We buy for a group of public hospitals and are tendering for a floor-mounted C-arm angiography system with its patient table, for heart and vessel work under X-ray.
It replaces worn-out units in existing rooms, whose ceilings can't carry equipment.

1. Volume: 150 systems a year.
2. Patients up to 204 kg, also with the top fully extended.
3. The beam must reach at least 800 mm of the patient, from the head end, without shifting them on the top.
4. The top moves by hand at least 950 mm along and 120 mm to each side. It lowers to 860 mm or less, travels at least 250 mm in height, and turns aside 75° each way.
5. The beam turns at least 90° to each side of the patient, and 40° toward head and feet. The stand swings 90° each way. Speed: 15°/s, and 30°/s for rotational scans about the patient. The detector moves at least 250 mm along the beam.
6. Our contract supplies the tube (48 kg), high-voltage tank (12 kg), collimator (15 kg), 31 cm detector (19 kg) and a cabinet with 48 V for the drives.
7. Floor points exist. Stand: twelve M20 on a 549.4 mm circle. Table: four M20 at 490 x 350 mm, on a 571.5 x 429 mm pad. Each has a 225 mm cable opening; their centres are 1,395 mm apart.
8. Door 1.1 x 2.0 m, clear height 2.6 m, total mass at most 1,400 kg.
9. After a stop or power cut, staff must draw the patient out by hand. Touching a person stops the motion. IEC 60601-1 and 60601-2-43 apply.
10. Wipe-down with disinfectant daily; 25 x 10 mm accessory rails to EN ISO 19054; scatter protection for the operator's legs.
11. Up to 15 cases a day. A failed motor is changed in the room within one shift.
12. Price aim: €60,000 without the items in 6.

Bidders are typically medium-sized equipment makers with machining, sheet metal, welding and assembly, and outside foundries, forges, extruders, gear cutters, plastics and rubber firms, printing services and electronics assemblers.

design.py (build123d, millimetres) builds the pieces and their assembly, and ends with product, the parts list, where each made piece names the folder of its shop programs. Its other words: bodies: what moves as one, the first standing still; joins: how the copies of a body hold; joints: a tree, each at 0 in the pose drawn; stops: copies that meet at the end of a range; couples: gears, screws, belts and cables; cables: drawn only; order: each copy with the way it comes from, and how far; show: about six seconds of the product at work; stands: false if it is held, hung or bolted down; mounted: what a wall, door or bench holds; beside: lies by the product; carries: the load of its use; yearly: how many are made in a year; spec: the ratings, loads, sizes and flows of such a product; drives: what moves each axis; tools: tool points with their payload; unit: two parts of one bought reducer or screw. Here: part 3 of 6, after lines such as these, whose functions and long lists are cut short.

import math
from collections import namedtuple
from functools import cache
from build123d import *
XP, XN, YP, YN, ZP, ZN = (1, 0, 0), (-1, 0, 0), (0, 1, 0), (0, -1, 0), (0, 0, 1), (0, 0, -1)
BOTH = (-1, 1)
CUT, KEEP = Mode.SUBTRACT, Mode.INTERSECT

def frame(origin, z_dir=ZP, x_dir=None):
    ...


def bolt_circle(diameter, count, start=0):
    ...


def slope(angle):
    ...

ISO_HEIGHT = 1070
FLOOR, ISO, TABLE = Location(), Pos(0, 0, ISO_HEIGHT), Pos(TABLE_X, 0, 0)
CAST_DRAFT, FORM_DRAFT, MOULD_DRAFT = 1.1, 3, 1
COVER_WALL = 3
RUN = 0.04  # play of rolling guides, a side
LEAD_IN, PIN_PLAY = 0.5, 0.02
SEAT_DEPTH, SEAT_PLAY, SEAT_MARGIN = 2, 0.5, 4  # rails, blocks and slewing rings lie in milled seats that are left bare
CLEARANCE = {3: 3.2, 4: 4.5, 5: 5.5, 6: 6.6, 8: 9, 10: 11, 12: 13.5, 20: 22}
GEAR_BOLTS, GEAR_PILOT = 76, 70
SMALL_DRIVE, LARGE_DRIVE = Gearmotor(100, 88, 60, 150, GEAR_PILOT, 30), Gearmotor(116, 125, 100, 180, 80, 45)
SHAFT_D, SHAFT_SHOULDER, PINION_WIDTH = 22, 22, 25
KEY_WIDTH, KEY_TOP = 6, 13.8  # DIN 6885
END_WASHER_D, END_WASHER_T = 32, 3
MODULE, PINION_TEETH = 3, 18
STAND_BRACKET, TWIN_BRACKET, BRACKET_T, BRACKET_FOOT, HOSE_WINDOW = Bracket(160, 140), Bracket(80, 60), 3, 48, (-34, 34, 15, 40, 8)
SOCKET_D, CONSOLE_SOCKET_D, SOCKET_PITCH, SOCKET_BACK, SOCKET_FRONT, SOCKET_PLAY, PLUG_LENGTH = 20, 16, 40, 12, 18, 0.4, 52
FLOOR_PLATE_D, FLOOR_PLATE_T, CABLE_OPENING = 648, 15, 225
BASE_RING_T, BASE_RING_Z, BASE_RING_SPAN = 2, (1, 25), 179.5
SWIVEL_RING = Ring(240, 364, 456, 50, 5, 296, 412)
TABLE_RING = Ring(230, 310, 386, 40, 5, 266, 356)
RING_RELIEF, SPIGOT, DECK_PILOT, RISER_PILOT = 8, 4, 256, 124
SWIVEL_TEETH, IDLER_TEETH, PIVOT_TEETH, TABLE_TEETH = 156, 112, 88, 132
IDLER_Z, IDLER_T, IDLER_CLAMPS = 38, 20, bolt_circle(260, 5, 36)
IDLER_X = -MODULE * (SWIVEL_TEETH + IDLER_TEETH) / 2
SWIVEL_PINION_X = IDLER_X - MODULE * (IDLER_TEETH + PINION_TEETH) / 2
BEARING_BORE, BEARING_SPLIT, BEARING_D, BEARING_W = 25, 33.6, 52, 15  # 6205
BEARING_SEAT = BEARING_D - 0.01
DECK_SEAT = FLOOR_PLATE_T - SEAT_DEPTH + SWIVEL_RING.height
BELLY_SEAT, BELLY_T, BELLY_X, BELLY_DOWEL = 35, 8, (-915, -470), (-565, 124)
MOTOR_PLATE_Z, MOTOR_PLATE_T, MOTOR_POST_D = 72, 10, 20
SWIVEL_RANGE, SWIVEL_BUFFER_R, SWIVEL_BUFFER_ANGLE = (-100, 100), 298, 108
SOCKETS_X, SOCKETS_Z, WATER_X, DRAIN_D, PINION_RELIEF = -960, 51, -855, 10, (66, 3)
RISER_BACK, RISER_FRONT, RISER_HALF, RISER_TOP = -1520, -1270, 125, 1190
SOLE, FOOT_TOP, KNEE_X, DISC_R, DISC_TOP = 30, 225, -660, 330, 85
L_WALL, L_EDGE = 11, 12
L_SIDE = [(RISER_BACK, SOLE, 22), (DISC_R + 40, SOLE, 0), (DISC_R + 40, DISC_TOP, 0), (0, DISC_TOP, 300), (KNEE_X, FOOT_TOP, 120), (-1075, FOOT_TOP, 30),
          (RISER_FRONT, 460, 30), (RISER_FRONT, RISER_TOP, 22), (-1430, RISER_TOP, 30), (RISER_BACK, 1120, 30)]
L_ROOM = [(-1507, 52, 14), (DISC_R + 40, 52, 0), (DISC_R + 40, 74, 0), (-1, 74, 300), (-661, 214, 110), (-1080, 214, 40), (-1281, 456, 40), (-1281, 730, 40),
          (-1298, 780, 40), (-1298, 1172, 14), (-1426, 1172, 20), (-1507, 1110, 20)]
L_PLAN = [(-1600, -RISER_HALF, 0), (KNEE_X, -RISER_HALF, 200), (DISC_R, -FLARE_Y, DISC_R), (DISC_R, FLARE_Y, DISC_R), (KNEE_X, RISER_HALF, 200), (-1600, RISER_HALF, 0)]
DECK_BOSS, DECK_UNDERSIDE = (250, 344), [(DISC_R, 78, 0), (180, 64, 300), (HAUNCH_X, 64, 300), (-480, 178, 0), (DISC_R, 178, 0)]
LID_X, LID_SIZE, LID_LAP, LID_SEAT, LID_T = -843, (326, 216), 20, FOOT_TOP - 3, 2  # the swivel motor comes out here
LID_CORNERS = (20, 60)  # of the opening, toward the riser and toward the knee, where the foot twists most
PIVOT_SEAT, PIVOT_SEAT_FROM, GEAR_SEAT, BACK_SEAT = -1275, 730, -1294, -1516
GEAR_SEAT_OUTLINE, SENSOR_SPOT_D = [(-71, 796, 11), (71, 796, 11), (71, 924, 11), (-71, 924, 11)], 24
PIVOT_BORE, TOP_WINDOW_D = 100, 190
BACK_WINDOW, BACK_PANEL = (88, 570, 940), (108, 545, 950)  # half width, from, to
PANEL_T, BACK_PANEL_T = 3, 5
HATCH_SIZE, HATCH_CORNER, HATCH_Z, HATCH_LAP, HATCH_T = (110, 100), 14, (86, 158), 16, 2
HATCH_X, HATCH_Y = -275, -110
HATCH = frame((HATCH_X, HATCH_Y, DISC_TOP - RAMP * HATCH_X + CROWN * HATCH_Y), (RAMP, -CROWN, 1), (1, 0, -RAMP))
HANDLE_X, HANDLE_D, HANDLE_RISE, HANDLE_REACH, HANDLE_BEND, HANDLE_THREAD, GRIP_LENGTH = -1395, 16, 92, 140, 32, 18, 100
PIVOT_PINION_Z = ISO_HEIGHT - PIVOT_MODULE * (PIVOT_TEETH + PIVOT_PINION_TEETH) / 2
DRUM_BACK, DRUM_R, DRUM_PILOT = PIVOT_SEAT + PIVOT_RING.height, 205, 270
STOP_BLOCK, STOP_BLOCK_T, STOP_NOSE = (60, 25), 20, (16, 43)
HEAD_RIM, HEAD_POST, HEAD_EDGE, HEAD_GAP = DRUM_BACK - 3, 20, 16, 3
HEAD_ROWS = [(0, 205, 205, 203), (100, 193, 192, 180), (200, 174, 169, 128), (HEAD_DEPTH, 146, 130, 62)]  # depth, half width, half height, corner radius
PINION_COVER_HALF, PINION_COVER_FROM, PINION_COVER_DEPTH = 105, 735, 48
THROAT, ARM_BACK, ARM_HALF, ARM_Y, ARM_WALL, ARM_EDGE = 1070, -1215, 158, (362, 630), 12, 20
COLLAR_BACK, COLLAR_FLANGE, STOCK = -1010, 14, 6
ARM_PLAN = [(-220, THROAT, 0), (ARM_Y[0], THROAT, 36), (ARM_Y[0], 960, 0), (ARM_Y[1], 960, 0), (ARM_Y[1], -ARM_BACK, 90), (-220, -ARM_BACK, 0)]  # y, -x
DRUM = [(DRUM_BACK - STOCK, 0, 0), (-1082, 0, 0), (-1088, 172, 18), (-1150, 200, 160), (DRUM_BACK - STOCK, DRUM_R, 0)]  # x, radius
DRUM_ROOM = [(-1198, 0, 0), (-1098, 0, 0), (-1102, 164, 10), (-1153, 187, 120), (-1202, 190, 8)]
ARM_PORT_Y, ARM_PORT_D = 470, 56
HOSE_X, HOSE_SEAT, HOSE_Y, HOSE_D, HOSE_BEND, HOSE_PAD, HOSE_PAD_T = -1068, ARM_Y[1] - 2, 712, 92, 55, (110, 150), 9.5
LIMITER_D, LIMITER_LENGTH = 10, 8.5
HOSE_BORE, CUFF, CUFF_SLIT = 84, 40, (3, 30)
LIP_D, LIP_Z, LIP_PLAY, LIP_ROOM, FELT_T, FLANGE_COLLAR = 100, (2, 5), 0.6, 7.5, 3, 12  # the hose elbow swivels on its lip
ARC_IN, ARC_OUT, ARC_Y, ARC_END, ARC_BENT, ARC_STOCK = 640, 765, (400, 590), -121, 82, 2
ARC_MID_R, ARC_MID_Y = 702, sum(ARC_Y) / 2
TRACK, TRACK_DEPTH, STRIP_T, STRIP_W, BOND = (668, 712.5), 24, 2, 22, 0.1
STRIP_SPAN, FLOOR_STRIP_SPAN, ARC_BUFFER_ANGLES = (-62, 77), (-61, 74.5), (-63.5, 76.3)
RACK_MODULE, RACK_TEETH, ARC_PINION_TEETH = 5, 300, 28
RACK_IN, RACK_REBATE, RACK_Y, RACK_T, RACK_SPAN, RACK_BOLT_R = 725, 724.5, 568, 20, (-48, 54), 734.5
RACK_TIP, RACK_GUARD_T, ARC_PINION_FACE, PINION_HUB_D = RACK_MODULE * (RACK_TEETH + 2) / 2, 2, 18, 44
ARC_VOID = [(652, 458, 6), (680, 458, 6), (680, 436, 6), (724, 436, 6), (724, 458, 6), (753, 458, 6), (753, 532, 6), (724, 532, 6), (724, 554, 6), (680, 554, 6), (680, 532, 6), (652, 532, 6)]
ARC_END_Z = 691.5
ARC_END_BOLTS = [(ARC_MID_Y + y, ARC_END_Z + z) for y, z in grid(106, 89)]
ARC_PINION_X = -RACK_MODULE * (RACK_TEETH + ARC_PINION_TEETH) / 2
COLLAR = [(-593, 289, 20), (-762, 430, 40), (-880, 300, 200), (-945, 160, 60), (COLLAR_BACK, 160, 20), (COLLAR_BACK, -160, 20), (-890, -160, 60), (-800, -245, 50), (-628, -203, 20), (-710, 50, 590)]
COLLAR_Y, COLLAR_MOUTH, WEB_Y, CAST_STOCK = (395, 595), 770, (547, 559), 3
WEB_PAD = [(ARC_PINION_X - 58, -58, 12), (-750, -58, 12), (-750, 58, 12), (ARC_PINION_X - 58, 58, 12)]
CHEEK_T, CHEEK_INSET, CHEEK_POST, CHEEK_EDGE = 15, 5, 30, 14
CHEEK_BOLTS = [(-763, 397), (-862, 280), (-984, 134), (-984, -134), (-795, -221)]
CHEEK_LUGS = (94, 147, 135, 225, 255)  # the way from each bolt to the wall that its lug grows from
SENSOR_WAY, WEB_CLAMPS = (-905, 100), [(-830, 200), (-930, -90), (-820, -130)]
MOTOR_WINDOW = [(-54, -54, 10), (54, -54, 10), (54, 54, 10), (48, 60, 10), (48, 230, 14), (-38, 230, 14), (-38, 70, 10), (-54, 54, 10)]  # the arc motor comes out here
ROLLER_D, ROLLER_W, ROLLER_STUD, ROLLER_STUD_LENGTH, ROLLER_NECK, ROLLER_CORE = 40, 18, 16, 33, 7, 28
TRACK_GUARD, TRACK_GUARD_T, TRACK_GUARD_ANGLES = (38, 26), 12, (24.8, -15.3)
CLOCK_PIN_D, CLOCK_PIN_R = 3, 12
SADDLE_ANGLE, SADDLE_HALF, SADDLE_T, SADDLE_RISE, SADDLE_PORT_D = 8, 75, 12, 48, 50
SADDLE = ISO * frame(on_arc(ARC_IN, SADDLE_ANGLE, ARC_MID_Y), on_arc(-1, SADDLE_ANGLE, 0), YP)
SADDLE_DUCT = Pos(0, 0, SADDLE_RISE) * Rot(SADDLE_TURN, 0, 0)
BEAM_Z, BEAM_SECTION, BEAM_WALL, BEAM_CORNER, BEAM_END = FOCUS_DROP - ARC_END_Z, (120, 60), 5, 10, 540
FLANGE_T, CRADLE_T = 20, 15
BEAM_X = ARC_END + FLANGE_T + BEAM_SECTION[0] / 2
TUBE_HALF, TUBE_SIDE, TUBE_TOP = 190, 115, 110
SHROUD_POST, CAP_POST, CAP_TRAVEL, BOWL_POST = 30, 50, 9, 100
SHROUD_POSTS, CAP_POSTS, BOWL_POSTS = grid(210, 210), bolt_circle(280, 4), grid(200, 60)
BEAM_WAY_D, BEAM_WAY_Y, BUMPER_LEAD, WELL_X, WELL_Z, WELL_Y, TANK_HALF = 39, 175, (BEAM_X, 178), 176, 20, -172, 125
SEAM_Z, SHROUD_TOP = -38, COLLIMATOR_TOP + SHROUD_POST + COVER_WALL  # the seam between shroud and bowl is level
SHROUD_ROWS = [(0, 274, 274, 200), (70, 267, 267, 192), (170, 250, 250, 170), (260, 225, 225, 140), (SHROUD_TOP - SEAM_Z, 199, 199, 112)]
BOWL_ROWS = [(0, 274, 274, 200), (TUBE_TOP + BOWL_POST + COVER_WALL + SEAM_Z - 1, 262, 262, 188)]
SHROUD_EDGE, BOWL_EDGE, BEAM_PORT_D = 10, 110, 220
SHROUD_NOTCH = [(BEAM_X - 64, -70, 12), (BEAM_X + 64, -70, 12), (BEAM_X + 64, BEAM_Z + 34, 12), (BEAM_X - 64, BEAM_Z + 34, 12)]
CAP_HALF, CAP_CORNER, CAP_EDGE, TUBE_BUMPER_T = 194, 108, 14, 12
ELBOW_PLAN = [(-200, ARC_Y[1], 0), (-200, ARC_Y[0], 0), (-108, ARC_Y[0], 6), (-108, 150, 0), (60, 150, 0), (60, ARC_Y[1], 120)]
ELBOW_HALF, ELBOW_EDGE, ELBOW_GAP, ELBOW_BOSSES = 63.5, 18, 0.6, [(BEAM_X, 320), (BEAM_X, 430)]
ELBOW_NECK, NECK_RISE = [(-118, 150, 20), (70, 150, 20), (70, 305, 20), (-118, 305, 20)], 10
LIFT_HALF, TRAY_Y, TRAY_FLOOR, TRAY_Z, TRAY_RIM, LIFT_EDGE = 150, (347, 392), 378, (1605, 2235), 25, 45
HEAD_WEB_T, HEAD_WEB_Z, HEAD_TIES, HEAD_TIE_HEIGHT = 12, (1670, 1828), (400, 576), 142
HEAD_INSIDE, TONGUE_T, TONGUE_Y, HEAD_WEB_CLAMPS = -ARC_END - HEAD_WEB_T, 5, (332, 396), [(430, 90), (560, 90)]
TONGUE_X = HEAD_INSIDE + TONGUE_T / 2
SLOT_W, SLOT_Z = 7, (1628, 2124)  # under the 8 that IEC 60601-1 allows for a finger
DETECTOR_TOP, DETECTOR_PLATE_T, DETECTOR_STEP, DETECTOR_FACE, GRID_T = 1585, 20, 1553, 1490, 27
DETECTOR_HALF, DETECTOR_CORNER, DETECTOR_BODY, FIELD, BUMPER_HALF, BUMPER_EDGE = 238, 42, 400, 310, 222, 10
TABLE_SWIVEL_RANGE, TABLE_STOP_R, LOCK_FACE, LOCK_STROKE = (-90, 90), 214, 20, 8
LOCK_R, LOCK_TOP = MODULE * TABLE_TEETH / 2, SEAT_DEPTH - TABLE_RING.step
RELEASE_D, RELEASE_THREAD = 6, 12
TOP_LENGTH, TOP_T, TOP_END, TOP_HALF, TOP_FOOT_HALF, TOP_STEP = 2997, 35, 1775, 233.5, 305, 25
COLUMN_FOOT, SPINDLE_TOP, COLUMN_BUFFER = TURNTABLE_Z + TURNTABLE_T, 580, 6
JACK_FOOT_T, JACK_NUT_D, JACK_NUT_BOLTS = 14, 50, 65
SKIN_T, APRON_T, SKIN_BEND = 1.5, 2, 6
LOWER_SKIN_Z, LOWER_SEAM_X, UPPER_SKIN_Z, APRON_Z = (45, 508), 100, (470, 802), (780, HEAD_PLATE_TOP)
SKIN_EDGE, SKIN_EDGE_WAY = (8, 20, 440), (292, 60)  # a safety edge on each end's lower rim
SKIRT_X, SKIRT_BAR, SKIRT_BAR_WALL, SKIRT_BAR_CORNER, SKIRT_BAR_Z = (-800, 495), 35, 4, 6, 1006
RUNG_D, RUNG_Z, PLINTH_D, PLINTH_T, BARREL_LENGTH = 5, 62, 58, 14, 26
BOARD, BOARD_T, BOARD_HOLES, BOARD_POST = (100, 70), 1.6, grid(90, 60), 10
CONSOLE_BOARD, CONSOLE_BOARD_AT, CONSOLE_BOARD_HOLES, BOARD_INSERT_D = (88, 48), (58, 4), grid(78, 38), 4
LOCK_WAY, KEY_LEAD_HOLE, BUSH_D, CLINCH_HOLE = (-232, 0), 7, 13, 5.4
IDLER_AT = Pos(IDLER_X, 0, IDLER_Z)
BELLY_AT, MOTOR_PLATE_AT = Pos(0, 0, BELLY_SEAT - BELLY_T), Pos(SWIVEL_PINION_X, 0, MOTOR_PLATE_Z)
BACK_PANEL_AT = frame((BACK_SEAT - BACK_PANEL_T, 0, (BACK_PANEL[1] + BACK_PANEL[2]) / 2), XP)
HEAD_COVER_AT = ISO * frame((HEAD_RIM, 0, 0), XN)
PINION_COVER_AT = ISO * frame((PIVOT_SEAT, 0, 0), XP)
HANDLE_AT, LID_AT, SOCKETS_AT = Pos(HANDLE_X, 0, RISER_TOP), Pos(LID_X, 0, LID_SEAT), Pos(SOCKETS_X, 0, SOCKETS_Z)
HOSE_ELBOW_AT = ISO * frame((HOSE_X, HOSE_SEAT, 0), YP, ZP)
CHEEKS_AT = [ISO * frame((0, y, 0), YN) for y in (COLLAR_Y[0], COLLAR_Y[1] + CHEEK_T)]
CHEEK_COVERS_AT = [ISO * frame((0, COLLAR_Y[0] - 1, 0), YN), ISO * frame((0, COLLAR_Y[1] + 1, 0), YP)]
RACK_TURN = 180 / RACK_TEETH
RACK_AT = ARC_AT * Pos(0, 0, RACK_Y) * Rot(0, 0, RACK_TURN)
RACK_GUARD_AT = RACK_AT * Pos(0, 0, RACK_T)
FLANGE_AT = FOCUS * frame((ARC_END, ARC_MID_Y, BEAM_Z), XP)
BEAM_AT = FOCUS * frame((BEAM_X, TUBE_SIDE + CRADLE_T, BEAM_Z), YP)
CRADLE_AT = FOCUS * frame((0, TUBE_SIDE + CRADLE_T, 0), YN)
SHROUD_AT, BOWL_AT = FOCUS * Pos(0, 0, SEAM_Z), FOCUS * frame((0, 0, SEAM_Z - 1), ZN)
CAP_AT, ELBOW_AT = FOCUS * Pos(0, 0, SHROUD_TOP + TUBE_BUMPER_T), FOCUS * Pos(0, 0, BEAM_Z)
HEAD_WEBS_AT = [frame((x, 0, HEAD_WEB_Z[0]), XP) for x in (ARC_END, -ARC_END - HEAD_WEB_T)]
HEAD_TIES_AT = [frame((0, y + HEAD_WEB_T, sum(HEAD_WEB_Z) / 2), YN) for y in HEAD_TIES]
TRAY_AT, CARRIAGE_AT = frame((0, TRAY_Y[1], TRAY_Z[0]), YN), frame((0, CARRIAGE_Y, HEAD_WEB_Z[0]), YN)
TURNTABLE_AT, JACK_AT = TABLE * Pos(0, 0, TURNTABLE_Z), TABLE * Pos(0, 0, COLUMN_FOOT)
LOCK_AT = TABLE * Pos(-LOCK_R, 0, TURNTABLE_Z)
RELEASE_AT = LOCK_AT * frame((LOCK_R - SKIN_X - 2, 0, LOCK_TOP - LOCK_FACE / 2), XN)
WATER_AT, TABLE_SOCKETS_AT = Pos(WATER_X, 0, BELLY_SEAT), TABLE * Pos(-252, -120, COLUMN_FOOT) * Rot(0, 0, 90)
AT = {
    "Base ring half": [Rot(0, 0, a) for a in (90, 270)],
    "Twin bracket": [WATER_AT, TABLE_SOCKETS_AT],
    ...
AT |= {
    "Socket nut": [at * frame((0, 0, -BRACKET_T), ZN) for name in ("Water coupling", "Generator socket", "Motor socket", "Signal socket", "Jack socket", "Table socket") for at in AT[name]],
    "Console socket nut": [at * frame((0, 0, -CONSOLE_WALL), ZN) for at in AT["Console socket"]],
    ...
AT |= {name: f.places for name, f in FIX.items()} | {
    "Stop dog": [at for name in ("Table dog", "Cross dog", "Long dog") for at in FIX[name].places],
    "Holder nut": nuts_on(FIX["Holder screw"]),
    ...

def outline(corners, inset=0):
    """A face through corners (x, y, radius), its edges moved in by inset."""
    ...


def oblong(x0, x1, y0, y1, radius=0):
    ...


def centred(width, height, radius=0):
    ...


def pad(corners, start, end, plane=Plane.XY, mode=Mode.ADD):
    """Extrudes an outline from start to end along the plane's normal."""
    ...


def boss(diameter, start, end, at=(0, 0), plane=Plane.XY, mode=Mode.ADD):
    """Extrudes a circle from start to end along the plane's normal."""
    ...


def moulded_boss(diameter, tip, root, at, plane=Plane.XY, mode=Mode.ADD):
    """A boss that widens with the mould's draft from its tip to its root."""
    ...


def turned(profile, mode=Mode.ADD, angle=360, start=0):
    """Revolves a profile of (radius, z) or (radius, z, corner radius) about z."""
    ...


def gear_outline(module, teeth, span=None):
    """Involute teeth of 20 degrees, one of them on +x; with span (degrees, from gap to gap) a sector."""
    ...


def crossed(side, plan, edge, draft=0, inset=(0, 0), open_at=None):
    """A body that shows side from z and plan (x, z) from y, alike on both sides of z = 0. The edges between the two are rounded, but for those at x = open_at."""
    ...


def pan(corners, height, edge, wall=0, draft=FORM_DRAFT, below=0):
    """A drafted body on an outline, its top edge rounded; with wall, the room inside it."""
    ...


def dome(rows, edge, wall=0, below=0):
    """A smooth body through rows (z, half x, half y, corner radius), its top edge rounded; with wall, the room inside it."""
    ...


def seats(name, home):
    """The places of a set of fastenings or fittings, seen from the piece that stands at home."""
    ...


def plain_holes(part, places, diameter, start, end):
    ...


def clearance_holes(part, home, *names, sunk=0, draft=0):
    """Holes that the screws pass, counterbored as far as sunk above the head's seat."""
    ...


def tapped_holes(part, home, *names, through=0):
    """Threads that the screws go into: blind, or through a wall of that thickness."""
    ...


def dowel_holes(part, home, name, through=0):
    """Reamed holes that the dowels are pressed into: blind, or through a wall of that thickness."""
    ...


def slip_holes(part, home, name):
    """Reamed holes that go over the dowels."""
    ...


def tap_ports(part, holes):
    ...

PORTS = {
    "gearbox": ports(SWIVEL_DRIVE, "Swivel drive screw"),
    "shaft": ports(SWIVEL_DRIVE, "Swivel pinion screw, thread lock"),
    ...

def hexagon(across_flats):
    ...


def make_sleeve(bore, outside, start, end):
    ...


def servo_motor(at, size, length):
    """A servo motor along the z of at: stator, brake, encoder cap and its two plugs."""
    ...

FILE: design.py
def make_lift_rotor():
    with BuildPart() as part:
        turned([(0, -30), (7, -30), (7, 12), (17, 12), (17, 66), (7, 66), (7, 110), (0, 110)])
    return part.part


def make_jack():
    """Worm-gear screw jack with its servo motor"""
    with BuildPart() as part:
        pad(centred(110, 164, 10), 0, JACK_FOOT_T)
        pad(centred(110, 104, 14), 0, 98)
        side = frame((55, 0, 55), XP)
        boss(78, 0, 25, plane=Plane(side))
        servo_motor(side * Pos(0, 0, 25), 80, 170)
        turned([(0, 20 - RUN), (36 + RUN, 20 - RUN), (36 + RUN, 76 + RUN), (16 + RUN, 76 + RUN), (16 + RUN, 98), (0, 98)], CUT)
        clearance_holes(part, JACK_AT, "Jack screw")
    return part.part


def make_jack_spindle():
    with BuildPart() as part:
        turned([(0, 20), (36, 20), (36, 76), (16, 76), (16, SPINDLE_TOP - COLUMN_FOOT), (0, SPINDLE_TOP - COLUMN_FOOT)])
    return part.part


def make_jack_nut():
    with BuildPart() as part:
        turned([(16 + RUN, -16), (43, -16), (43, 0), (JACK_NUT_D / 2, 0), (JACK_NUT_D / 2, 36), (16 + RUN, 36)])
        tap_ports(part, PORTS["jack nut"])
    return part.part


def lock_plunger(play, stroke, mode):
    low, high = LOCK_TOP - LOCK_FACE - play, LOCK_TOP + play
    boss(RELEASE_D + 10 * play, -42, RELEASE_THREAD, plane=Plane(LOCK_AT.inverse() * RELEASE_AT), mode=mode)
    pad(oblong(-66, -12, -12 - play, 12 + play), low, high, mode=mode)
    pad(oblong(-70 - stroke, -64, -16 - play, 16 + play), low, high, mode=mode)


def make_swivel_lock():
    """A spring holds its pawl in the table ring's teeth; a magnet draws it out, or a hand by the rod, which latches"""
    with BuildPart() as part:
        pad(oblong(-84, -21, -42, 42, 6), -30, 0)
        lock_plunger(RUN, LOCK_STROKE, CUT)
        tap_ports(part, PORTS["swivel lock"])
    return part.part


def make_lock_pawl():
    with BuildPart() as part:
        pad(oblong(-12, 2.5, -19, 19), LOCK_TOP - LOCK_FACE, LOCK_TOP)
        lock_plunger(0, 0, Mode.ADD)
        extrude(Pos(LOCK_R, 0) * gear_outline(MODULE, TABLE_TEETH), TABLE_RING.height, dir=ZN, mode=CUT)
    return part.part


def make_release_knob():
    with BuildPart() as part:
        turned([(RELEASE_D / 2, 0), (7, 0), (7, 14, 3), (16, 17, 2), (16, 24, 3), (0, 25), (0, RELEASE_THREAD + 2), (RELEASE_D / 2, RELEASE_THREAD + 2)])
    return part.part


def make_skin_edge():
    width, height, length = SKIN_EDGE
    middle, rim = UPPER_SKIN.back + SKIN_T / 2, UPPER_SKIN_Z[0]
    with BuildPart() as part:
        pad(oblong(middle - width / 2, middle + width / 2, rim - height / 2, rim + height / 2, 2), -length / 2, length / 2, Plane.XZ)
        pad(oblong(middle - SKIN_T / 2, middle + SKIN_T / 2, rim, rim + height), -length, length, Plane.XZ, CUT)
    return part.part


def make_bar_plug():
    with BuildPart() as part:
        pad(centred(SKIRT_BAR, SKIRT_BAR, SKIRT_BAR_CORNER), 0, 5)
        fillet(part.edges().group_by(Axis.Z)[-1], 3)
        pad(centred(SKIRT_BAR - 2 * SKIRT_BAR_WALL + 0.4, SKIRT_BAR - 2 * SKIRT_BAR_WALL + 0.4, 2.2), -12, 0)
    return part.part


def make_tabletop():
    head = TOP_END - TOP_LENGTH
    side = [(head, 115, 70), (head + 250, 115, 60), (head + 380, TOP_HALF, 80), (TOP_STEP, TOP_HALF, 12), (TOP_STEP, TOP_FOOT_HALF, 12), (TOP_END, TOP_FOOT_HALF, 12)]
    with BuildPart() as part:
        pad(side + [(x, -y, r) for x, y, r in reversed(side)], 0, TOP_T)
        fillet(part.edges().group_by(Axis.Z)[-1], 5)
        tap_ports(part, PORTS["top"])
    return part.part


def make_panel_fitting(crown):
    """A joystick, handle or button with an M22 barrel through the panel."""
    with BuildPart() as part:
        turned([(0, -34), (10, -34), (10, -BARREL_LENGTH), (11, -BARREL_LENGTH), (11, 0), *crown])
    return part.part


def make_joystick_lever():
    with BuildPart() as part:
        turned([(0, 12), (4, 12), (4, 26), (7, 30), (9, 46, 5), (0, 46)])
    return part.part


def make_key(length, width):
    with BuildPart() as part:
        with BuildSketch():
            Ellipse(length / 2, width / 2)
        extrude(amount=4)
        fillet(part.edges().group_by(Axis.Z)[-1], 2.5)
    return part.part


def make_clamp_knob(stud):
    with BuildPart() as part:
        turned([(0, 0), (3.4, 0), (4, 0.6), (4, stud), (9, stud), (9, stud + 10), (20, stud + 10, 2), (20, stud + 24, 4), (0, stud + 24)])
        for spot in bolt_circle(48, 6):
            boss(15, stud + 10, stud + 24, spot, mode=CUT)
    return part.part


def make_gland(thread, bore):
    with BuildPart() as part:
        boss(thread, -10, 0)
        pad(hexagon(thread + 4), 0, 6)
        turned([(0, 6), (thread / 2 + 1, 6), (thread / 2 + 1, 26, 3), (0, 26)])
        boss(bore, -10, 26, mode=CUT)
    return part.part


def make_pedal_switch():
    with BuildPart() as part:
        pad([(-72, 0, 0), (75, 0, 0), (75, 44, 6), (48, 44, 2), (48, 14, 0), (-72, 14, 3)], -44, 44, Plane.YZ)
        pad(oblong(46, 60, 32, 38), -30, 30, Plane.YZ, CUT)
        tap_ports(part, PORTS["pedal"])
    return part.part


def make_pedal():
    with BuildPart() as part:
        pad([(-78, 22, 1), (46, 32, 0), (46, 38, 0), (-78, 28, 3)], -46, 46, Plane.YZ)
        pad(oblong(46, 60, 32, 38), -30, 30, Plane.YZ)
    return part.part


# ---- Floor and swivel
def make_floor_plate():
    with BuildPart() as part:
        boss(FLOOR_PLATE_D, 0, FLOOR_PLATE_T)
        Hole(CABLE_OPENING / 2)
        boss(SWIVEL_RING.outside + SEAT_MARGIN, FLOOR_PLATE_T - SEAT_DEPTH, FLOOR_PLATE_T, mode=CUT)
        clearance_holes(part, FLOOR, "Floor bolt")
        tapped_holes(part, FLOOR, "Swivel ring screw", "Swivel buffer", through=FLOOR_PLATE_T)
        tapped_holes(part, FLOOR, "Base ring screw")
    return part.part


def rolled_strip(inside, thickness, low, high, span, start=0):
    with BuildPart() as part:
        turned(oblong(inside, inside + thickness, low, high), angle=span, start=start)
    return part.part


def make_base_ring_half():
    with BuildPart() as part:
        add(rolled_strip(FLOOR_PLATE_D / 2, BASE_RING_T, *BASE_RING_Z, BASE_RING_SPAN, -BASE_RING_SPAN / 2))
        clearance_holes(part, AT["Base ring half"][0], "Base ring screw")
    return part.part


def socket_bracket(bracket, home, window=None):
    t = BRACKET_T
    with BuildPart() as part:
        pad([(-t, 0, 2 * t), (BRACKET_FOOT, 0, 0), (BRACKET_FOOT, t, 0), (0, t, t), (0, bracket.height, 0), (-t, bracket.height, 0)], -bracket.width / 2, bracket.width / 2, Plane.XZ)
        if window:
            pad(oblong(*window), -t, 0, Plane.YZ, CUT)
        plain_holes(part, seats("Socket nut", home), SOCKET_D + SOCKET_PLAY, -t, 0)
        clearance_holes(part, home, "Bracket screw")
    return part.part


def make_socket_bracket():
    """Holds the stand's sockets under the foot's lid"""
    return socket_bracket(STAND_BRACKET, SOCKETS_AT, HOSE_WINDOW)


def make_twin_bracket():
    """Holds the water couplings low over the belly plate's drain, and the table's sockets behind the head skin"""
    return socket_bracket(TWIN_BRACKET, WATER_AT)

@cache
def l_arm_casting():
    """The L-arm's outside, its room, and the core prints that leave its openings."""
    upright = Plane.XZ.location
    with BuildPart() as outside:
        add(upright * crossed(L_SIDE, L_PLAN, L_EDGE, CAST_DRAFT))
    with BuildPart() as seat:
        pad(DECK_UNDERSIDE, -DISC_R, DISC_R, Plane.XZ)
        boss(DECK_BOSS[1], DECK_SEAT - CAST_STOCK, 140)
        boss(DECK_BOSS[0], 0, 200, mode=CUT)
        pad(oblong(KNEE_X, 0, -32, 32), 0, 200, mode=CUT)
    with BuildPart() as room:
        add(upright * crossed(L_ROOM, L_PLAN, 4, CAST_DRAFT, (0, L_WALL)))
        add(seat.part, mode=CUT)
        pad(oblong(SOCKETS_X - 20, BELLY_X[0] + 36, -90, 90, 10), SOCKETS_Z, SOCKETS_Z + 10)
    with BuildPart() as prints:
        boss(2 * DISC_R - 36, SOLE - 60, DECK_SEAT - CAST_STOCK - 0.5)
        boss(MODULE * IDLER_TEETH + 20, SOLE - 60, DECK_SEAT - CAST_STOCK - 0.5, (IDLER_X, 0))
        pad(oblong(BELLY_X[0] + 40, IDLER_X, -85, 85, 20), SOLE - 60, DECK_SEAT - CAST_STOCK - 0.5)
        pad([(x, y, LID_CORNERS[x > 0]) for x, y, _ in centred(LID_SIZE[0] - 2 * LID_LAP, LID_SIZE[1] - 2 * LID_LAP)], -30, 0, Plane(LID_AT))
        pad(centred(LID_SIZE[0] + 4, 2 * RISER_HALF + 40), 0, 60, Plane(LID_AT))
        pad(oblong(-BACK_WINDOW[0], *BACK_WINDOW, 20), RISER_BACK - 70, RISER_BACK + 40, Plane.YZ)
        pad(oblong(-RISER_HALF - 20, RISER_HALF + 20, BACK_PANEL[1] - 5, RISER_TOP), RISER_BACK - 70, BACK_SEAT, Plane.YZ)
        boss(TOP_WINDOW_D, RISER_BACK - 70, RISER_BACK + 110, (0, ISO_HEIGHT), Plane.YZ)
        boss(PIVOT_BORE, GEAR_SEAT - 20, RISER_FRONT + 70, (0, ISO_HEIGHT), Plane.YZ)
        boss(LARGE_DRIVE.pilot - 10, GEAR_SEAT - 20, RISER_FRONT + 50, (0, PIVOT_PINION_Z), Plane.YZ)
    return outside.part, room.part, prints.part


def make_l_arm():
    outside, room, prints = l_arm_casting()
    with BuildPart() as part:
        add(outside)
        add(room, mode=CUT)
        add(prints, mode=CUT)
        boss(DECK_BOSS[1] + 4, SOLE, DECK_SEAT, mode=CUT)
        pad(oblong(*BELLY_X, -DISC_R, DISC_R), 0, BELLY_SEAT, mode=CUT)
        pad(oblong(-DISC_R, DISC_R, PIVOT_SEAT_FROM, RISER_TOP + 10), PIVOT_SEAT, RISER_FRONT + 10, Plane.YZ, CUT)
        pad(GEAR_SEAT_OUTLINE, GEAR_SEAT - 10, GEAR_SEAT, Plane.YZ, CUT)
        plain_holes(part, AT["Pivot sensor"], SENSOR_SPOT_D, 0, 10)
        boss(LARGE_DRIVE.pilot, GEAR_SEAT, PIVOT_SEAT, (0, PIVOT_PINION_Z), Plane.YZ, CUT)
        boss(RISER_PILOT, PIVOT_SEAT - SPIGOT - 1, PIVOT_SEAT, (0, ISO_HEIGHT), Plane.YZ, CUT)
        boss(DECK_PILOT, DECK_SEAT, DECK_SEAT + SPIGOT + 1, mode=CUT)
        dowel_holes(part, FLOOR, "Belly dowel", through=24)
        tapped_holes(part, FLOOR, "Bracket screw", "Earth screw", "Hatch screw")
        pad(centred(*HATCH_SIZE, HATCH_CORNER), *HATCH_Z, Plane((HATCH_X, HATCH_Y, 0)), CUT)
        clearance_holes(part, FLOOR, "Deck screw", sunk=50)
        clearance_holes(part, FLOOR, "Pivot ring screw", sunk=10)
        tapped_holes(part, FLOOR, "Belly screw", "Pivot drive screw", "Pivot sensor", "Stop block screw", "Pinion cover screw", through=24)
        tapped_holes(part, FLOOR, "Lid screw", "Back panel screw", "Head post", through=14)
        boss(HANDLE_D, RISER_TOP - 22, RISER_TOP + 1, (HANDLE_X, 0), mode=CUT)
    return part.part


def make_belly_plate():
    """Closes the foot and carries the swivel drive; two dowels set the idler's distance from the ring, and its tongue meets the buffers"""
    side = [(BELLY_X[0] + 3, 113, 10), (KNEE_X, 113, 60), (BELLY_X[1] - 3, 165, 10), (BELLY_X[1] - 3, 60, 10), (IDLER_X + 50, 20, 20), (5 - SWIVEL_BUFFER_R, 20, 2)]
    with BuildPart() as part:
        pad(side + [(x, -y, r) for x, y, r in reversed(side)], 0, BELLY_T)
        boss(BEARING_BORE, 0, BELLY_T, (IDLER_X, 0), mode=CUT)
        boss(PINION_RELIEF[0], BELLY_T - PINION_RELIEF[1], BELLY_T, (SWIVEL_PINION_X, 0), mode=CUT)
        boss(END_WASHER_D + 8, 0, BELLY_T, (SWIVEL_PINION_X, 0), mode=CUT)
        boss(DRAIN_D, 0, BELLY_T, (WATER_X + BRACKET_FOOT + DRAIN_D, 0), mode=CUT)
        slip_holes(part, BELLY_AT, "Belly dowel")
        clearance_holes(part, BELLY_AT, "Belly screw")
        tapped_holes(part, BELLY_AT, "Motor post screw", "Bracket screw", through=BELLY_T)
    return part.part


def make_motor_post():
    return make_sleeve(CLEARANCE[8], MOTOR_POST_D, 0, MOTOR_PLATE_Z - BELLY_SEAT)


def make_motor_plate():
    with BuildPart() as part:
        pad(oblong(-104, 56, -81, 81, 8), 0, MOTOR_PLATE_T)
        Hole(GEAR_PILOT / 2)
        clearance_holes(part, MOTOR_PLATE_AT, "Motor post screw", "Swivel drive screw")
        tapped_holes(part, MOTOR_PLATE_AT, "Swivel sensor", "Earth screw", through=MOTOR_PLATE_T)
    return part.part


def make_idler_wheel():
    with BuildPart() as part:
        extrude(gear_outline(MODULE, IDLER_TEETH), IDLER_T, dir=ZP)
        Hole(BEARING_D / 2 - 3)
        boss(BEARING_SEAT, 0, BEARING_W, mode=CUT)
        with PolarLocations(96, 5):
            Hole(40)
        with Locations(*IDLER_CLAMPS):
            Hole(CLEARANCE[6] / 2)
    return part.part


def make_idler_pin():
    foot, r = BELLY_SEAT - BELLY_T + 1 - IDLER_Z, (BEARING_BORE - PIN_PLAY) / 2
    with BuildPart() as part:
        turned([(0, foot), (r - LEAD_IN, foot), (r, foot + LEAD_IN), (r, BEARING_W), (END_WASHER_D / 2, BEARING_W), (END_WASHER_D / 2, IDLER_T), (0, IDLER_T)])
        tapped_holes(part, IDLER_AT, "Idler screw, thread lock")
    return part.part


def make_idler_spacer():
    return make_sleeve(BEARING_BORE + 0.5, END_WASHER_D + 1, 0, IDLER_Z - BELLY_SEAT)


def keyed_pinion(module, teeth, face=PINION_WIDTH):
    with BuildPart() as part:
        extrude(gear_outline(module, teeth), face, dir=ZP)
        boss(PINION_HUB_D, 0, PINION_WIDTH)
        Hole(SHAFT_D / 2)
        pad(oblong(0, KEY_TOP, -KEY_WIDTH / 2, KEY_WIDTH / 2), 0, PINION_WIDTH, mode=CUT)
    return part.part


def make_pinion():
    return keyed_pinion(MODULE, PINION_TEETH)


def make_arc_pinion():
    return keyed_pinion(RACK_MODULE, ARC_PINION_TEETH, ARC_PINION_FACE)


def make_end_washer():
    return make_sleeve(CLEARANCE[8], END_WASHER_D, 0, END_WASHER_T)


def make_hatch():
    with BuildPart() as part:
        pad(centred(HATCH_SIZE[0] + 2 * HATCH_LAP, HATCH_SIZE[1] + 2 * HATCH_LAP, 10), 0, HATCH_T)
        clearance_holes(part, HATCH, "Hatch screw")
    return part.part


def make_foot_lid():
    with BuildPart() as part:
        pad(centred(*LID_SIZE, 6), 0, LID_T)
        clearance_holes(part, LID_AT, "Lid screw")
    return part.part


def make_stop_block():
    (length, step), (nose, height) = STOP_BLOCK, STOP_NOSE
    with BuildPart() as part:
        pad([(0, 0, 0), (length, 0, 0), (length, step, 3), (nose, step, 1), (nose, height, 3), (0, height, 1)], -STOP_BLOCK_T / 2, STOP_BLOCK_T / 2)
        clearance_holes(part, AT["Stop block"][0], "Stop block screw")
    return part.part


def make_back_panel():
    with BuildPart() as part:
        pad(centred(2 * BACK_PANEL[0], BACK_PANEL[2] - BACK_PANEL[1], 12), 0, BACK_PANEL_T)
        with BuildSketch():
            with Locations((0, 90), (0, -130)), GridLocations(0, 12, 1, 5):
                SlotOverall(110, BACK_PANEL_T)  # vents
        extrude(amount=BACK_PANEL_T, mode=CUT)
        clearance_holes(part, BACK_PANEL_AT, "Back panel screw")
        tapped_holes(part, BACK_PANEL_AT, "Board post", through=BACK_PANEL_T)
    return part.part


def bare_board(size, holes):
    with BuildPart() as part:
        pad(centred(*size), 0, BOARD_T)
        with Locations(*holes):
            Hole(CLEARANCE[3] / 2)
    return part.part


def make_brake_board():
    return bare_board(BOARD, BOARD_HOLES)


def make_console_board():
    return bare_board(CONSOLE_BOARD, CONSOLE_BOARD_HOLES)


def make_handle():
    with BuildPart() as part:
        with BuildLine(Plane.XZ):
            FilletPolyline((0, -HANDLE_THREAD), (0, HANDLE_RISE), (-HANDLE_REACH, HANDLE_RISE), radius=HANDLE_BEND)
        with BuildSketch(Plane.XY.offset(-HANDLE_THREAD)):
            Circle(HANDLE_D / 2)
        sweep()
    return part.part


HEAD_NOTCH = oblong(-RISER_HALF - HEAD_GAP, RISER_HALF + HEAD_GAP, -30, HEAD_RIM - RISER_BACK + HEAD_GAP, 12)
HANDLE_HOLE = (0, HEAD_RIM - HANDLE_X, HANDLE_D + 8)


def make_head_cover():
    with BuildPart() as part:
        add(dome(HEAD_ROWS, HEAD_EDGE))
        add(dome(HEAD_ROWS, HEAD_EDGE, COVER_WALL, 5), mode=CUT)
        pad(HEAD_NOTCH, -300, 0, Plane.XZ, CUT)
        boss(HANDLE_HOLE[2], 0, 300, HANDLE_HOLE[:2], Plane.XZ, CUT)
        clearance_holes(part, HEAD_COVER_AT, "Head cover screw")
    return part.part


PINION_COVER = (oblong(-PINION_COVER_HALF, PINION_COVER_HALF, PINION_COVER_FROM - ISO_HEIGHT, -100, 36), PINION_COVER_DEPTH, 14)
LABEL_RECESS = oblong(-42, 42, -300, -246, 6)


def make_pinion_cover():
    with BuildPart() as part:
        add(pan(*PINION_COVER))
        add(pan(*PINION_COVER, COVER_WALL, below=1), mode=CUT)
        for at in seats("Pinion cover screw", PINION_COVER_AT):
            moulded_boss(15, 0, PINION_COVER_DEPTH - 1, (at.position.X, at.position.Y))
        turned([(0, 0), (DRUM_R + 5, 0), (DRUM_R + 4, PINION_COVER_DEPTH), (0, PINION_COVER_DEPTH)], CUT)
        pad(LABEL_RECESS, PINION_COVER_DEPTH - 0.6, PINION_COVER_DEPTH, mode=CUT)
        clearance_holes(part, PINION_COVER_AT, "Pinion cover screw", sunk=PINION_COVER_DEPTH, draft=MOULD_DRAFT)
    return part.part


# ---- Offset arm and collar
@cache
def offset_arm_casting():
    """The offset arm's outside, its room, and the core prints."""
    stadium = [(-ARM_HALF, -ARM_HALF, ARM_HALF), (700, -ARM_HALF, 0), (700, ARM_HALF, 0), (-ARM_HALF, ARM_HALF, ARM_HALF)]
    wedge = lambda x: [(x, 0, 0), (x - 4, 200, 0), (-900, 200, 0), (-900, -200, 0), (x - 4, -200, 0)]
    with BuildPart() as outside:
        add(Rot(0, 0, 90) * crossed(ARM_PLAN, stadium, ARM_EDGE, CAST_DRAFT))
        pad(wedge(COLLAR_BACK + STOCK), -700, -200, Plane.XZ, CUT)
        revolve(outline(DRUM), Axis.X)
    with BuildPart() as room:
        add(Rot(0, 0, 90) * crossed(ARM_PLAN, stadium, ARM_EDGE - ARM_WALL, CAST_DRAFT, (ARM_WALL, ARM_WALL)))
        pad(wedge(COLLAR_BACK - 26), -700, -200, Plane.XZ, CUT)
        revolve(outline(DRUM_ROOM), Axis.X)
    with BuildPart() as prints:
        boss(2 * DRUM_R + 20, DRUM_BACK - 80, DRUM_BACK - CAST_STOCK, plane=Plane.YZ)
        boss(DRUM_PILOT - 8, DRUM_BACK - 80, DRUM_BACK + 50, plane=Plane.YZ)
        boss(ARM_PORT_D, COLLAR_BACK - 50, COLLAR_BACK + 60, (ARM_PORT_Y, 0), Plane.YZ)
        boss(ARM_PORT_D, -ARM_Y[1] - 60, -ARM_Y[1] + 30, (HOSE_X, 0), Plane.XZ)
    return outside.part, room.part, prints.part


def make_offset_arm():
    outside, room, prints = offset_arm_casting()
    with BuildPart() as part:
        add(outside)
        add(room, mode=CUT)
        add(prints, mode=CUT)
        boss(2 * DRUM_R + 20, DRUM_BACK - 20, DRUM_BACK, plane=Plane.YZ, mode=CUT)
        boss(DRUM_PILOT, DRUM_BACK, DRUM_BACK + 7, plane=Plane.YZ, mode=CUT)
        pad(oblong(200, 700, -200, 200), COLLAR_BACK, COLLAR_BACK + 20, Plane.YZ, CUT)
        tapped_holes(part, ISO, "Drum screw", through=36)
        tapped_holes(part, ISO, "Collar screw", through=32)
        tapped_holes(part, ISO, "Hose flange screw", "Pivot buffer")
        dowel_holes(part, ISO, "Collar dowel", through=34)
    return part.part


@cache
def collar_casting():
    """Walls and bosses on both sides of a web, open toward the arc."""
    parting = sum(WEB_Y) / 2
    rough = [(x - STOCK * (x == COLLAR_BACK), z, r) for x, z, r in COLLAR]
    at = lambda y: Plane.XZ.offset(-y)
    sides = [(YN, YP, COLLAR_Y[0] - CAST_STOCK, WEB_Y[0] - CAST_STOCK), (YP, YN, COLLAR_Y[1] + CAST_STOCK, WEB_Y[1] + CAST_STOCK)]
    with BuildPart() as pockets:
        for out, back, rim, floor in sides:
            extrude(at(rim) * outline(COLLAR, 15), abs(rim - floor), dir=back, taper=CAST_DRAFT)
            for spot, lean in zip(CHEEK_BOLTS, CHEEK_LUGS):
                lug = Pos(spot) * Rot(0, 0, lean) * outline([(-25, 0, 14), (40, -45, 0), (40, 45, 0)])
                extrude(at(rim) * lug, abs(rim - floor) + 1, dir=back, taper=-CAST_DRAFT, mode=CUT)
    with BuildPart() as part:
        for out, _, rim, _ in sides:
            extrude(at(parting) * outline(rough), abs(rim - parting), dir=out, taper=CAST_DRAFT)
            add(Solid.make_cone(COLLAR_MOUTH, COLLAR_MOUTH + 200 * slope(CAST_DRAFT), 200, Plane((0, parting, 0), x_dir=XP, z_dir=out)), mode=CUT)
        add(pockets.part, mode=CUT)
    return part.part


def make_collar():
    with BuildPart() as part:
        add(collar_casting())
        pad(oblong(COLLAR_BACK, 0, -500, 500), -COLLAR_Y[1], -COLLAR_Y[0], Plane.XZ, KEEP)
        pad(WEB_PAD, -WEB_Y[0], -WEB_Y[0] + 10, Plane.XZ, CUT)
        pad(WEB_PAD, -WEB_Y[1] - 10, -WEB_Y[1], Plane.XZ, CUT)
        boss(GEAR_PILOT, -WEB_Y[1], -WEB_Y[0], (ARC_PINION_X, 0), Plane.XZ, CUT)
        boss(20, -COLLAR_Y[1], -COLLAR_Y[0], SENSOR_WAY, Plane.XZ, CUT)
        for spot in WEB_CLAMPS:
            boss(CLEARANCE[6], -COLLAR_Y[1], -COLLAR_Y[0], spot, Plane.XZ, CUT)
        boss(25, COLLAR_BACK, COLLAR_BACK + 25, (ARM_PORT_Y, 0), Plane.YZ, CUT)
        tapped_holes(part, ISO, "Arc drive screw", through=WEB_Y[1] - WEB_Y[0])
        clearance_holes(part, ISO, "Collar screw", sunk=10)
        tapped_holes(part, ISO, "Near cheek screw", "Far cheek screw")
        slip_holes(part, ISO, "Collar dowel")
    return part.part


def cheek(which, name):
    with BuildPart() as part:
        extrude(outline(COLLAR, CHEEK_INSET), CHEEK_T)
        plain_holes(part, seats("Roller nut", CHEEKS_AT[which]), ROLLER_STUD, -CHEEK_T, 0)
        plain_holes(part, [at * Pos(0, CLOCK_PIN_R) for at in seats("Roller stud", CHEEKS_AT[which])], CLOCK_PIN_D, -CHEEK_T, 0)
        clearance_holes(part, CHEEKS_AT[which], name + " screw", "Track guard screw")
        tapped_holes(part, CHEEKS_AT[which], name + " post", through=CHEEK_T)
        if which:
            boss(END_WASHER_D + 8, 0, CHEEK_T, (ARC_PINION_X, 0), mode=CUT)
            boss(20, 0, CHEEK_T, SENSOR_WAY, mode=CUT)
            tapped_holes(part, CHEEKS_AT[which], "Arc sensor", through=CHEEK_T)
        else:
            pad(MOTOR_WINDOW, 0, CHEEK_T, Plane((ARC_PINION_X, 0, 0)), CUT)
    return part.part


def make_near_cheek():
    return cheek(0, "Near cheek")


def make_far_cheek():
    return cheek(1, "Far cheek")


def make_track_guard():
    """Fills the arc's track ahead of the rollers, where it meets the buffers, or the rebate over the rack, and keeps fingers out"""
    width, height = TRACK_GUARD
    with BuildPart() as part:
        pad(oblong(-width / 2, width / 2, 0, height, 1), -TRACK_GUARD_T / 2, TRACK_GUARD_T / 2)
        tapped_holes(part, AT["Track guard"][0], "Track guard screw")
    return part.part


def cheek_cover_body(which, wall=0, below=0):
    return pan([(x, -z if which else z, r) for x, z, r in COLLAR], CHEEK_T + CHEEK_POST + COVER_WALL - 1, CHEEK_EDGE, wall, below=below)


def make_near_collar_cover():
    with BuildPart() as part:
        add(cheek_cover_body(0))
        add(cheek_cover_body(0, COVER_WALL, 1), mode=CUT)
        clearance_holes(part, CHEEK_COVERS_AT[0], "Near cover screw")
    return part.part


def make_far_collar_cover():
    with BuildPart() as part:
        add(cheek_cover_body(1))
        add(cheek_cover_body(1, COVER_WALL, 1), mode=CUT)
        clearance_holes(part, CHEEK_COVERS_AT[1], "Far cover screw")
    return part.part


def duct(corners, diameter):
    """A round duct along a line of corners (x, z)."""
    with BuildPart() as part:
        with BuildLine(Plane.XZ) as path:
            FilletPolyline(*corners, radius=HOSE_BEND)
        (x0, z0), (x1, z1) = corners[:2]
        with BuildSketch(Plane((x0, 0, z0), x_dir=YP, z_dir=(x1 - x0, 0, z1 - z0))):
            Circle(diameter / 2)
        sweep(path=path.wire())
    return part.part


def hose_cuff(mouth):
    """A slit socket that a clip draws shut; its two ribs sit in the hose's corrugations."""
    add(mouth * make_sleeve(HOSE_BORE, HOSE_D - COVER_WALL, 1 - CUFF, 0))
    for depth in (8, 18):
        add(mouth * make_sleeve(HOSE_BORE - 3, HOSE_D - COVER_WALL, -depth, 2 - depth))
    for across in ((CUFF_SLIT[0], HOSE_D + 2), (HOSE_D + 2, CUFF_SLIT[0])):
        pad(centred(*across), -CUFF_SLIT[1], 0, Plane(mouth * Rot(0, 0, 45)), CUT)


def make_hose_elbow():
    """Swivels in its flanges, and so follows the saddle through the arc's whole range."""
    way = [(0, LIP_Z[0]), (0, HOSE_Y - HOSE_SEAT), (HOSE_BEND + CUFF, HOSE_Y - HOSE_SEAT)]
    with BuildPart() as part:
        boss(LIP_D, *LIP_Z)
        add(duct(way, HOSE_D))
        add(duct(way, HOSE_D - 2 * COVER_WALL), mode=CUT)
        hose_cuff(seats("Hose clip", HOSE_ELBOW_AT)[0])
    return part.part


def make_hose_flange():
    width, length = HOSE_PAD
    with BuildPart() as part:
        pad(centred(length, width, 12), 0, HOSE_PAD_T)
        boss(width - 2, 0, FLANGE_COLLAR)
        boss(HOSE_D + LIP_PLAY, 0, FLANGE_COLLAR, mode=CUT)
        boss(LIP_D + LIP_PLAY, 0, LIP_ROOM, mode=CUT)
        pad([(0.2, 20, 0), *((x, ARM_Y[1] - HOSE_SEAT - x * slope(CAST_DRAFT), 0) for x in (0.2, 100)), (100, 20, 0)], -60, 60, Plane.XZ, KEEP)
        plain_holes(part, seats("Hose flange screw", HOSE_ELBOW_AT), LIMITER_D, -HOSE_PAD_T, 1)
    return part.part


# ---- Arc
def arc_section(stock=0):
    """Corners (radius, y); the extrusion has stock in both tracks and on the rack's seat, which are milled after bending."""
    (near, far), inner, outer, depth, rebate = ARC_Y, TRACK[0] + stock, TRACK[1] - stock, TRACK_DEPTH - stock, RACK_REBATE + stock
    return [(ARC_IN, near, 8), (inner, near, 1), (inner, near + depth, stock), (outer, near + depth, stock), (outer, near, 1), (ARC_OUT, near, 10), (ARC_OUT, RACK_Y + stock, 1),
            (rebate, RACK_Y + stock, stock), (rebate, far, 1), (outer, far, 1), (outer, far - depth, stock), (inner, far - depth, stock), (inner, far, 1), (ARC_IN, far, 8)]


def make_arc():
    with BuildPart() as part:
        section = outline([(-r, y, c) for r, y, c in arc_section()]) - outline([(-r, y, c) for r, y, c in ARC_VOID])
        revolve(Rot(0, -ARC_BENT, 0) * section, Axis.Y, 2 * ARC_BENT)
        pad(centred(2000, 2000), ARC_END, 0, Plane.YZ, CUT)
        boss(SADDLE_PORT_D, -20, 5, plane=Plane(ISO.inverse() * SADDLE), mode=CUT)
        tapped_holes(part, ISO, "Tube flange screw", "Lift head screw", "Rack screw", "Saddle screw")
        tapped_holes(part, ISO, "Arc buffer", through=12)
        dowel_holes(part, ISO, "Arc dowel")
    return part.part


def make_inner_strip():
    return rolled_strip(TRACK[0] + BOND, STRIP_T, 0, STRIP_W, STRIP_SPAN[1] - STRIP_SPAN[0])


def make_outer_strip():
    return rolled_strip(TRACK[1] - BOND - STRIP_T, STRIP_T, 0, STRIP_W, STRIP_SPAN[1] - STRIP_SPAN[0])


def make_side_strip():
    return rolled_strip(sum(TRACK) / 2 - 10, 20, 0, STRIP_T, FLOOR_STRIP_SPAN[1] - FLOOR_STRIP_SPAN[0], FLOOR_STRIP_SPAN[0])


RACK_SECTOR = (RACK_SPAN[0] - RACK_TURN, RACK_SPAN[1] - RACK_TURN)


def make_arc_rack():
    with BuildPart() as part:
        extrude(gear_outline(RACK_MODULE, RACK_TEETH, RACK_SECTOR), RACK_T, dir=ZP)
        boss(2 * RACK_IN, 0, RACK_T, mode=CUT)
        clearance_holes(part, RACK_AT, "Rack screw")
    return part.part


def make_rack_guard():
    with BuildPart() as part:
        add(rolled_strip(RACK_IN, RACK_TIP - RACK_IN, 0, RACK_GUARD_T, RACK_SECTOR[1] - RACK_SECTOR[0], RACK_SECTOR[0]))
        clearance_holes(part, RACK_GUARD_AT, "Rack screw")
    return part.part


def make_hose_saddle():
    half, end = (ARC_Y[1] - ARC_Y[0]) / 2, HOSE_Y - ARC_MID_Y
    way = lambda start: [(start, 0), (end, 0), (end, -HOSE_BEND - CUFF)]
    with BuildPart() as part:
        pad(centred(2 * half, 2 * SADDLE_HALF, 10), 0, SADDLE_T)
        pad(oblong(16 - half, half - 4, -38, 38, 6), 0, SADDLE_RISE - 10)
        boss(2 * ARC_IN, -half, half, (0, ARC_IN), Plane.YZ, KEEP)
        add(SADDLE_DUCT * duct(way(10 - half), HOSE_D))
        add(SADDLE_DUCT * duct(way(10 - half + COVER_WALL), HOSE_D - 2 * COVER_WALL), mode=CUT)
        hose_cuff(seats("Hose clip", SADDLE)[1])
        boss(SADDLE_PORT_D + 10, -1, SADDLE_RISE - 10, mode=CUT)
        plain_holes(part, seats("Saddle screw", SADDLE), LIMITER_D, -SADDLE_T, 1)
    return part.part


# ---- Tube end
def make_tube_flange():
    with BuildPart() as part:
        pad(centred(ARC_Y[1] - ARC_Y[0] - 10, 2 * ELBOW_HALF - 8, 16), 0, FLANGE_T)
        Hole(BEAM_WAY_D / 2 + 2)
        clearance_holes(part, FLANGE_AT, "Tube flange screw")
        slip_holes(part, FLANGE_AT, "Arc dowel")
    return part.part


BEAM_LENGTH = BEAM_END - TUBE_SIDE - CRADLE_T


def make_tube_beam():
    with BuildPart() as part:
        pad(centred(*BEAM_SECTION, BEAM_CORNER), 0, BEAM_LENGTH)
        extrude(outline(centred(*BEAM_SECTION, BEAM_CORNER), BEAM_WALL), BEAM_LENGTH, mode=CUT)
        boss(BEAM_WAY_D, -BEAM_SECTION[0], 0, (0, ARC_MID_Y - TUBE_SIDE - CRADLE_T), Plane.YZ, CUT)
        boss(BEAM_WAY_D, -BEAM_SECTION[1], BEAM_SECTION[1], (0, BEAM_WAY_Y - TUBE_SIDE - CRADLE_T), Plane.XZ, CUT)
        tapped_holes(part, BEAM_AT, "Upper elbow screw", "Lower elbow screw", "Junction screw", through=BEAM_WALL)
    return part.part


def make_tube_cradle():
    with BuildPart() as part:
        pad(oblong(-115, 85, BEAM_Z - 73, BEAM_Z + 73, 12), 0, CRADLE_T)
        boss(40, 0, CRADLE_T, (BEAM_X, BEAM_Z), mode=CUT)
        clearance_holes(part, CRADLE_AT, "Tube screw")
        tapped_holes(part, CRADLE_AT, "Earth screw", through=CRADLE_T)
    return part.part


def elbow_body(side, wall=0, below=0):
    bend, neck = (pan(plan, half - ELBOW_GAP / 2, ELBOW_EDGE, wall, MOULD_DRAFT, below) for plan, half in ((ELBOW_PLAN, ELBOW_HALF), (ELBOW_NECK, ELBOW_HALF + NECK_RISE)))
    body = Pos(0, 0, ELBOW_GAP / 2) * (bend + neck)
    return body if side > 0 else body.mirror(Plane.XY)


def elbow_cover(side, name, mouth):
    """Half of the elbow between the arc and the tube's shroud; mouth: where it ends at the parting and at the crown."""
    with BuildPart() as part:
        add(elbow_body(side))
        add(elbow_body(side, COVER_WALL, 1), mode=CUT)
        for spot in ELBOW_BOSSES:
            moulded_boss(15, side * BEAM_SECTION[1] / 2, side * (ELBOW_HALF - 1), spot)
        pad([(mouth[0], 0, 0), (700, 0, 0), (700, side * 80, 0), (mouth[1], side * 80, 0)], -300, 100, Plane.YZ, KEEP)
        pad([(ARC_END + 1.5, 0, 0), (100, 0, 0), (100, side * 80, 0), (ARC_END + 0.3, side * 80, 0)], -700, 0, Plane.XZ, KEEP)
        clearance_holes(part, ELBOW_AT, name, sunk=32, draft=MOULD_DRAFT)
    return part.part


def make_upper_elbow_cover():
    return elbow_cover(1, "Upper elbow screw", (270, 259))


def make_lower_elbow_cover():
    return elbow_cover(-1, "Lower elbow screw", (276, 274.5))


def make_tube_shroud():
    with BuildPart() as part:
        add(dome(SHROUD_ROWS, SHROUD_EDGE))
        add(dome(SHROUD_ROWS, SHROUD_EDGE, COVER_WALL, 5), mode=CUT)
        Hole(BEAM_PORT_D / 2)
        pad([(x, z - SEAM_Z, r) for x, z, r in SHROUD_NOTCH], -400, 0, Plane.XZ, CUT)
        boss(KEY_LEAD_HOLE, 200, 400, BUMPER_LEAD, mode=CUT)
        clearance_holes(part, SHROUD_AT, "Shroud screw")
        plain_holes(part, seats("Cap guide screw", SHROUD_AT), CLEARANCE[6], -5, 1)
    return part.part


def make_tube_bowl():
    with BuildPart() as part:
        add(dome(BOWL_ROWS, BOWL_EDGE))
        add(dome(BOWL_ROWS, BOWL_EDGE, COVER_WALL, 5), mode=CUT)
        clearance_holes(part, BOWL_AT, "Bowl screw")
    return part.part


TUBE_CAP = (centred(2 * CAP_HALF, 2 * CAP_HALF, CAP_CORNER), CAP_TRAVEL + CAP_POST + COVER_WALL - TUBE_BUMPER_T, CAP_EDGE)
DETECTOR_RIM = (centred(2 * DETECTOR_HALF, 2 * DETECTOR_HALF, DETECTOR_CORNER), DETECTOR_TOP - DETECTOR_STEP + COVER_WALL - 1, 8)
DETECTOR_BUMPER = (centred(2 * BUMPER_HALF, 2 * BUMPER_HALF, DETECTOR_CORNER), GRID_T + COVER_WALL, BUMPER_EDGE)
RIM_WINDOW, BUMPER_WINDOW = centred(DETECTOR_BODY + 4, DETECTOR_BODY + 4, 32), centred(FIELD + 10, FIELD + 10, 15)


def formed_pan(shape, home, screws, window=None):
    with BuildPart() as part:
        add(pan(*shape))
        add(pan(*shape, COVER_WALL, below=1), mode=CUT)
        if window:
            pad(window, 0, shape[1], mode=CUT)
        clearance_holes(part, home, screws)
    return part.part


def make_tube_cap():
    return formed_pan(TUBE_CAP, CAP_AT, "Cap screw")


def make_bowl_sensor():
    with BuildPart() as part:
        pad(centred(290, 290, 74), 0, 2)
        with Locations(*BOWL_POSTS):
            Hole(8)
    return part.part

def make_tube_bumper():
    """The cap floats on this ring, and presses it wherever it is touched."""
    with BuildPart() as part:
        extrude(outline(TUBE_CAP[0], -5), TUBE_BUMPER_T)
        extrude(outline(TUBE_CAP[0], 25), TUBE_BUMPER_T, mode=CUT)
    return part.part


# ---- Detector lift
def head_web(bolted):
    """Its front end is thinned to a tongue that passes the tray's slot."""
    home, height, relief = HEAD_WEBS_AT[not bolted], HEAD_WEB_Z[1] - HEAD_WEB_Z[0], (0, HEAD_WEB_T - TONGUE_T) if bolted else (TONGUE_T, HEAD_WEB_T)
    with BuildPart() as part:
        pad(oblong(TONGUE_Y[0], ARC_Y[1] + 8, 0, height), 0, HEAD_WEB_T)
        pad(oblong(*TONGUE_Y, 0, height), *relief, mode=CUT)
        with Locations(*HEAD_WEB_CLAMPS):
            Hole(CLEARANCE[8] / 2)
        if bolted:
            clearance_holes(part, home, "Lift head screw")
            slip_holes(part, home, "Arc dowel")
            boss(56, 0, HEAD_WEB_T, (ARC_MID_Y, ISO_HEIGHT + ARC_END_Z - HEAD_WEB_Z[0]), mode=CUT)
        else:
            for y, z in ARC_END_BOLTS:
                boss(24, 0, HEAD_WEB_T, (y, ISO_HEIGHT + z - HEAD_WEB_Z[0]), mode=CUT)
        clearance_holes(part, home, "Carriage screw")
    return part.part


def make_bolted_web():
    return head_web(True)


def make_outer_web():
    return head_web(False)


def make_head_tie():
    with BuildPart() as part:
        pad(centred(2 * HEAD_INSIDE, HEAD_TIE_HEIGHT), 0, HEAD_WEB_T)
        tapped_holes(part, HEAD_TIES_AT[0], "Junction screw")
        tapped_holes(part, HEAD_TIES_AT[1], "Box cover screw", through=HEAD_WEB_T)
    return part.part


TRAY_HEIGHT, TRAY_T, TRAY_FLOOR_T = TRAY_Z[1] - TRAY_Z[0], TRAY_Y[1] - TRAY_Y[0], TRAY_Y[1] - TRAY_FLOOR
TRAY_OUTLINE = [(-LIFT_HALF, 0, 2), (LIFT_HALF, 0, 2), (LIFT_HALF, TRAY_HEIGHT, LIFT_EDGE), (-LIFT_HALF, TRAY_HEIGHT, LIFT_EDGE)]
TRAY_POCKET = [(TRAY_RIM - LIFT_HALF, 10, 11), (LIFT_HALF - TRAY_RIM, 10, 11), (LIFT_HALF - TRAY_RIM, TRAY_HEIGHT - 15, 30), (TRAY_RIM - LIFT_HALF, TRAY_HEIGHT - 15, 30)]
TRAY_SLOTS = [oblong(s * TONGUE_X - SLOT_W / 2, s * TONGUE_X + SLOT_W / 2, SLOT_Z[0] - TRAY_Z[0], SLOT_Z[1] - TRAY_Z[0], 3) for s in BOTH]


def make_lift_tray():
    with BuildPart() as part:
        pad(TRAY_OUTLINE, 0, TRAY_T)
        pad(TRAY_POCKET, TRAY_FLOOR_T, TRAY_T, mode=CUT)
        for slot in TRAY_SLOTS:
            pad(slot, 0, TRAY_T, mode=CUT)
        tapped_holes(part, TRAY_AT, "Lift rail screw", "Lift buffer", through=TRAY_FLOOR_T)
        clearance_holes(part, TRAY_AT, "Mount screw", "Gusset screw", "Lift cover screw", sunk=8)
    return part.part
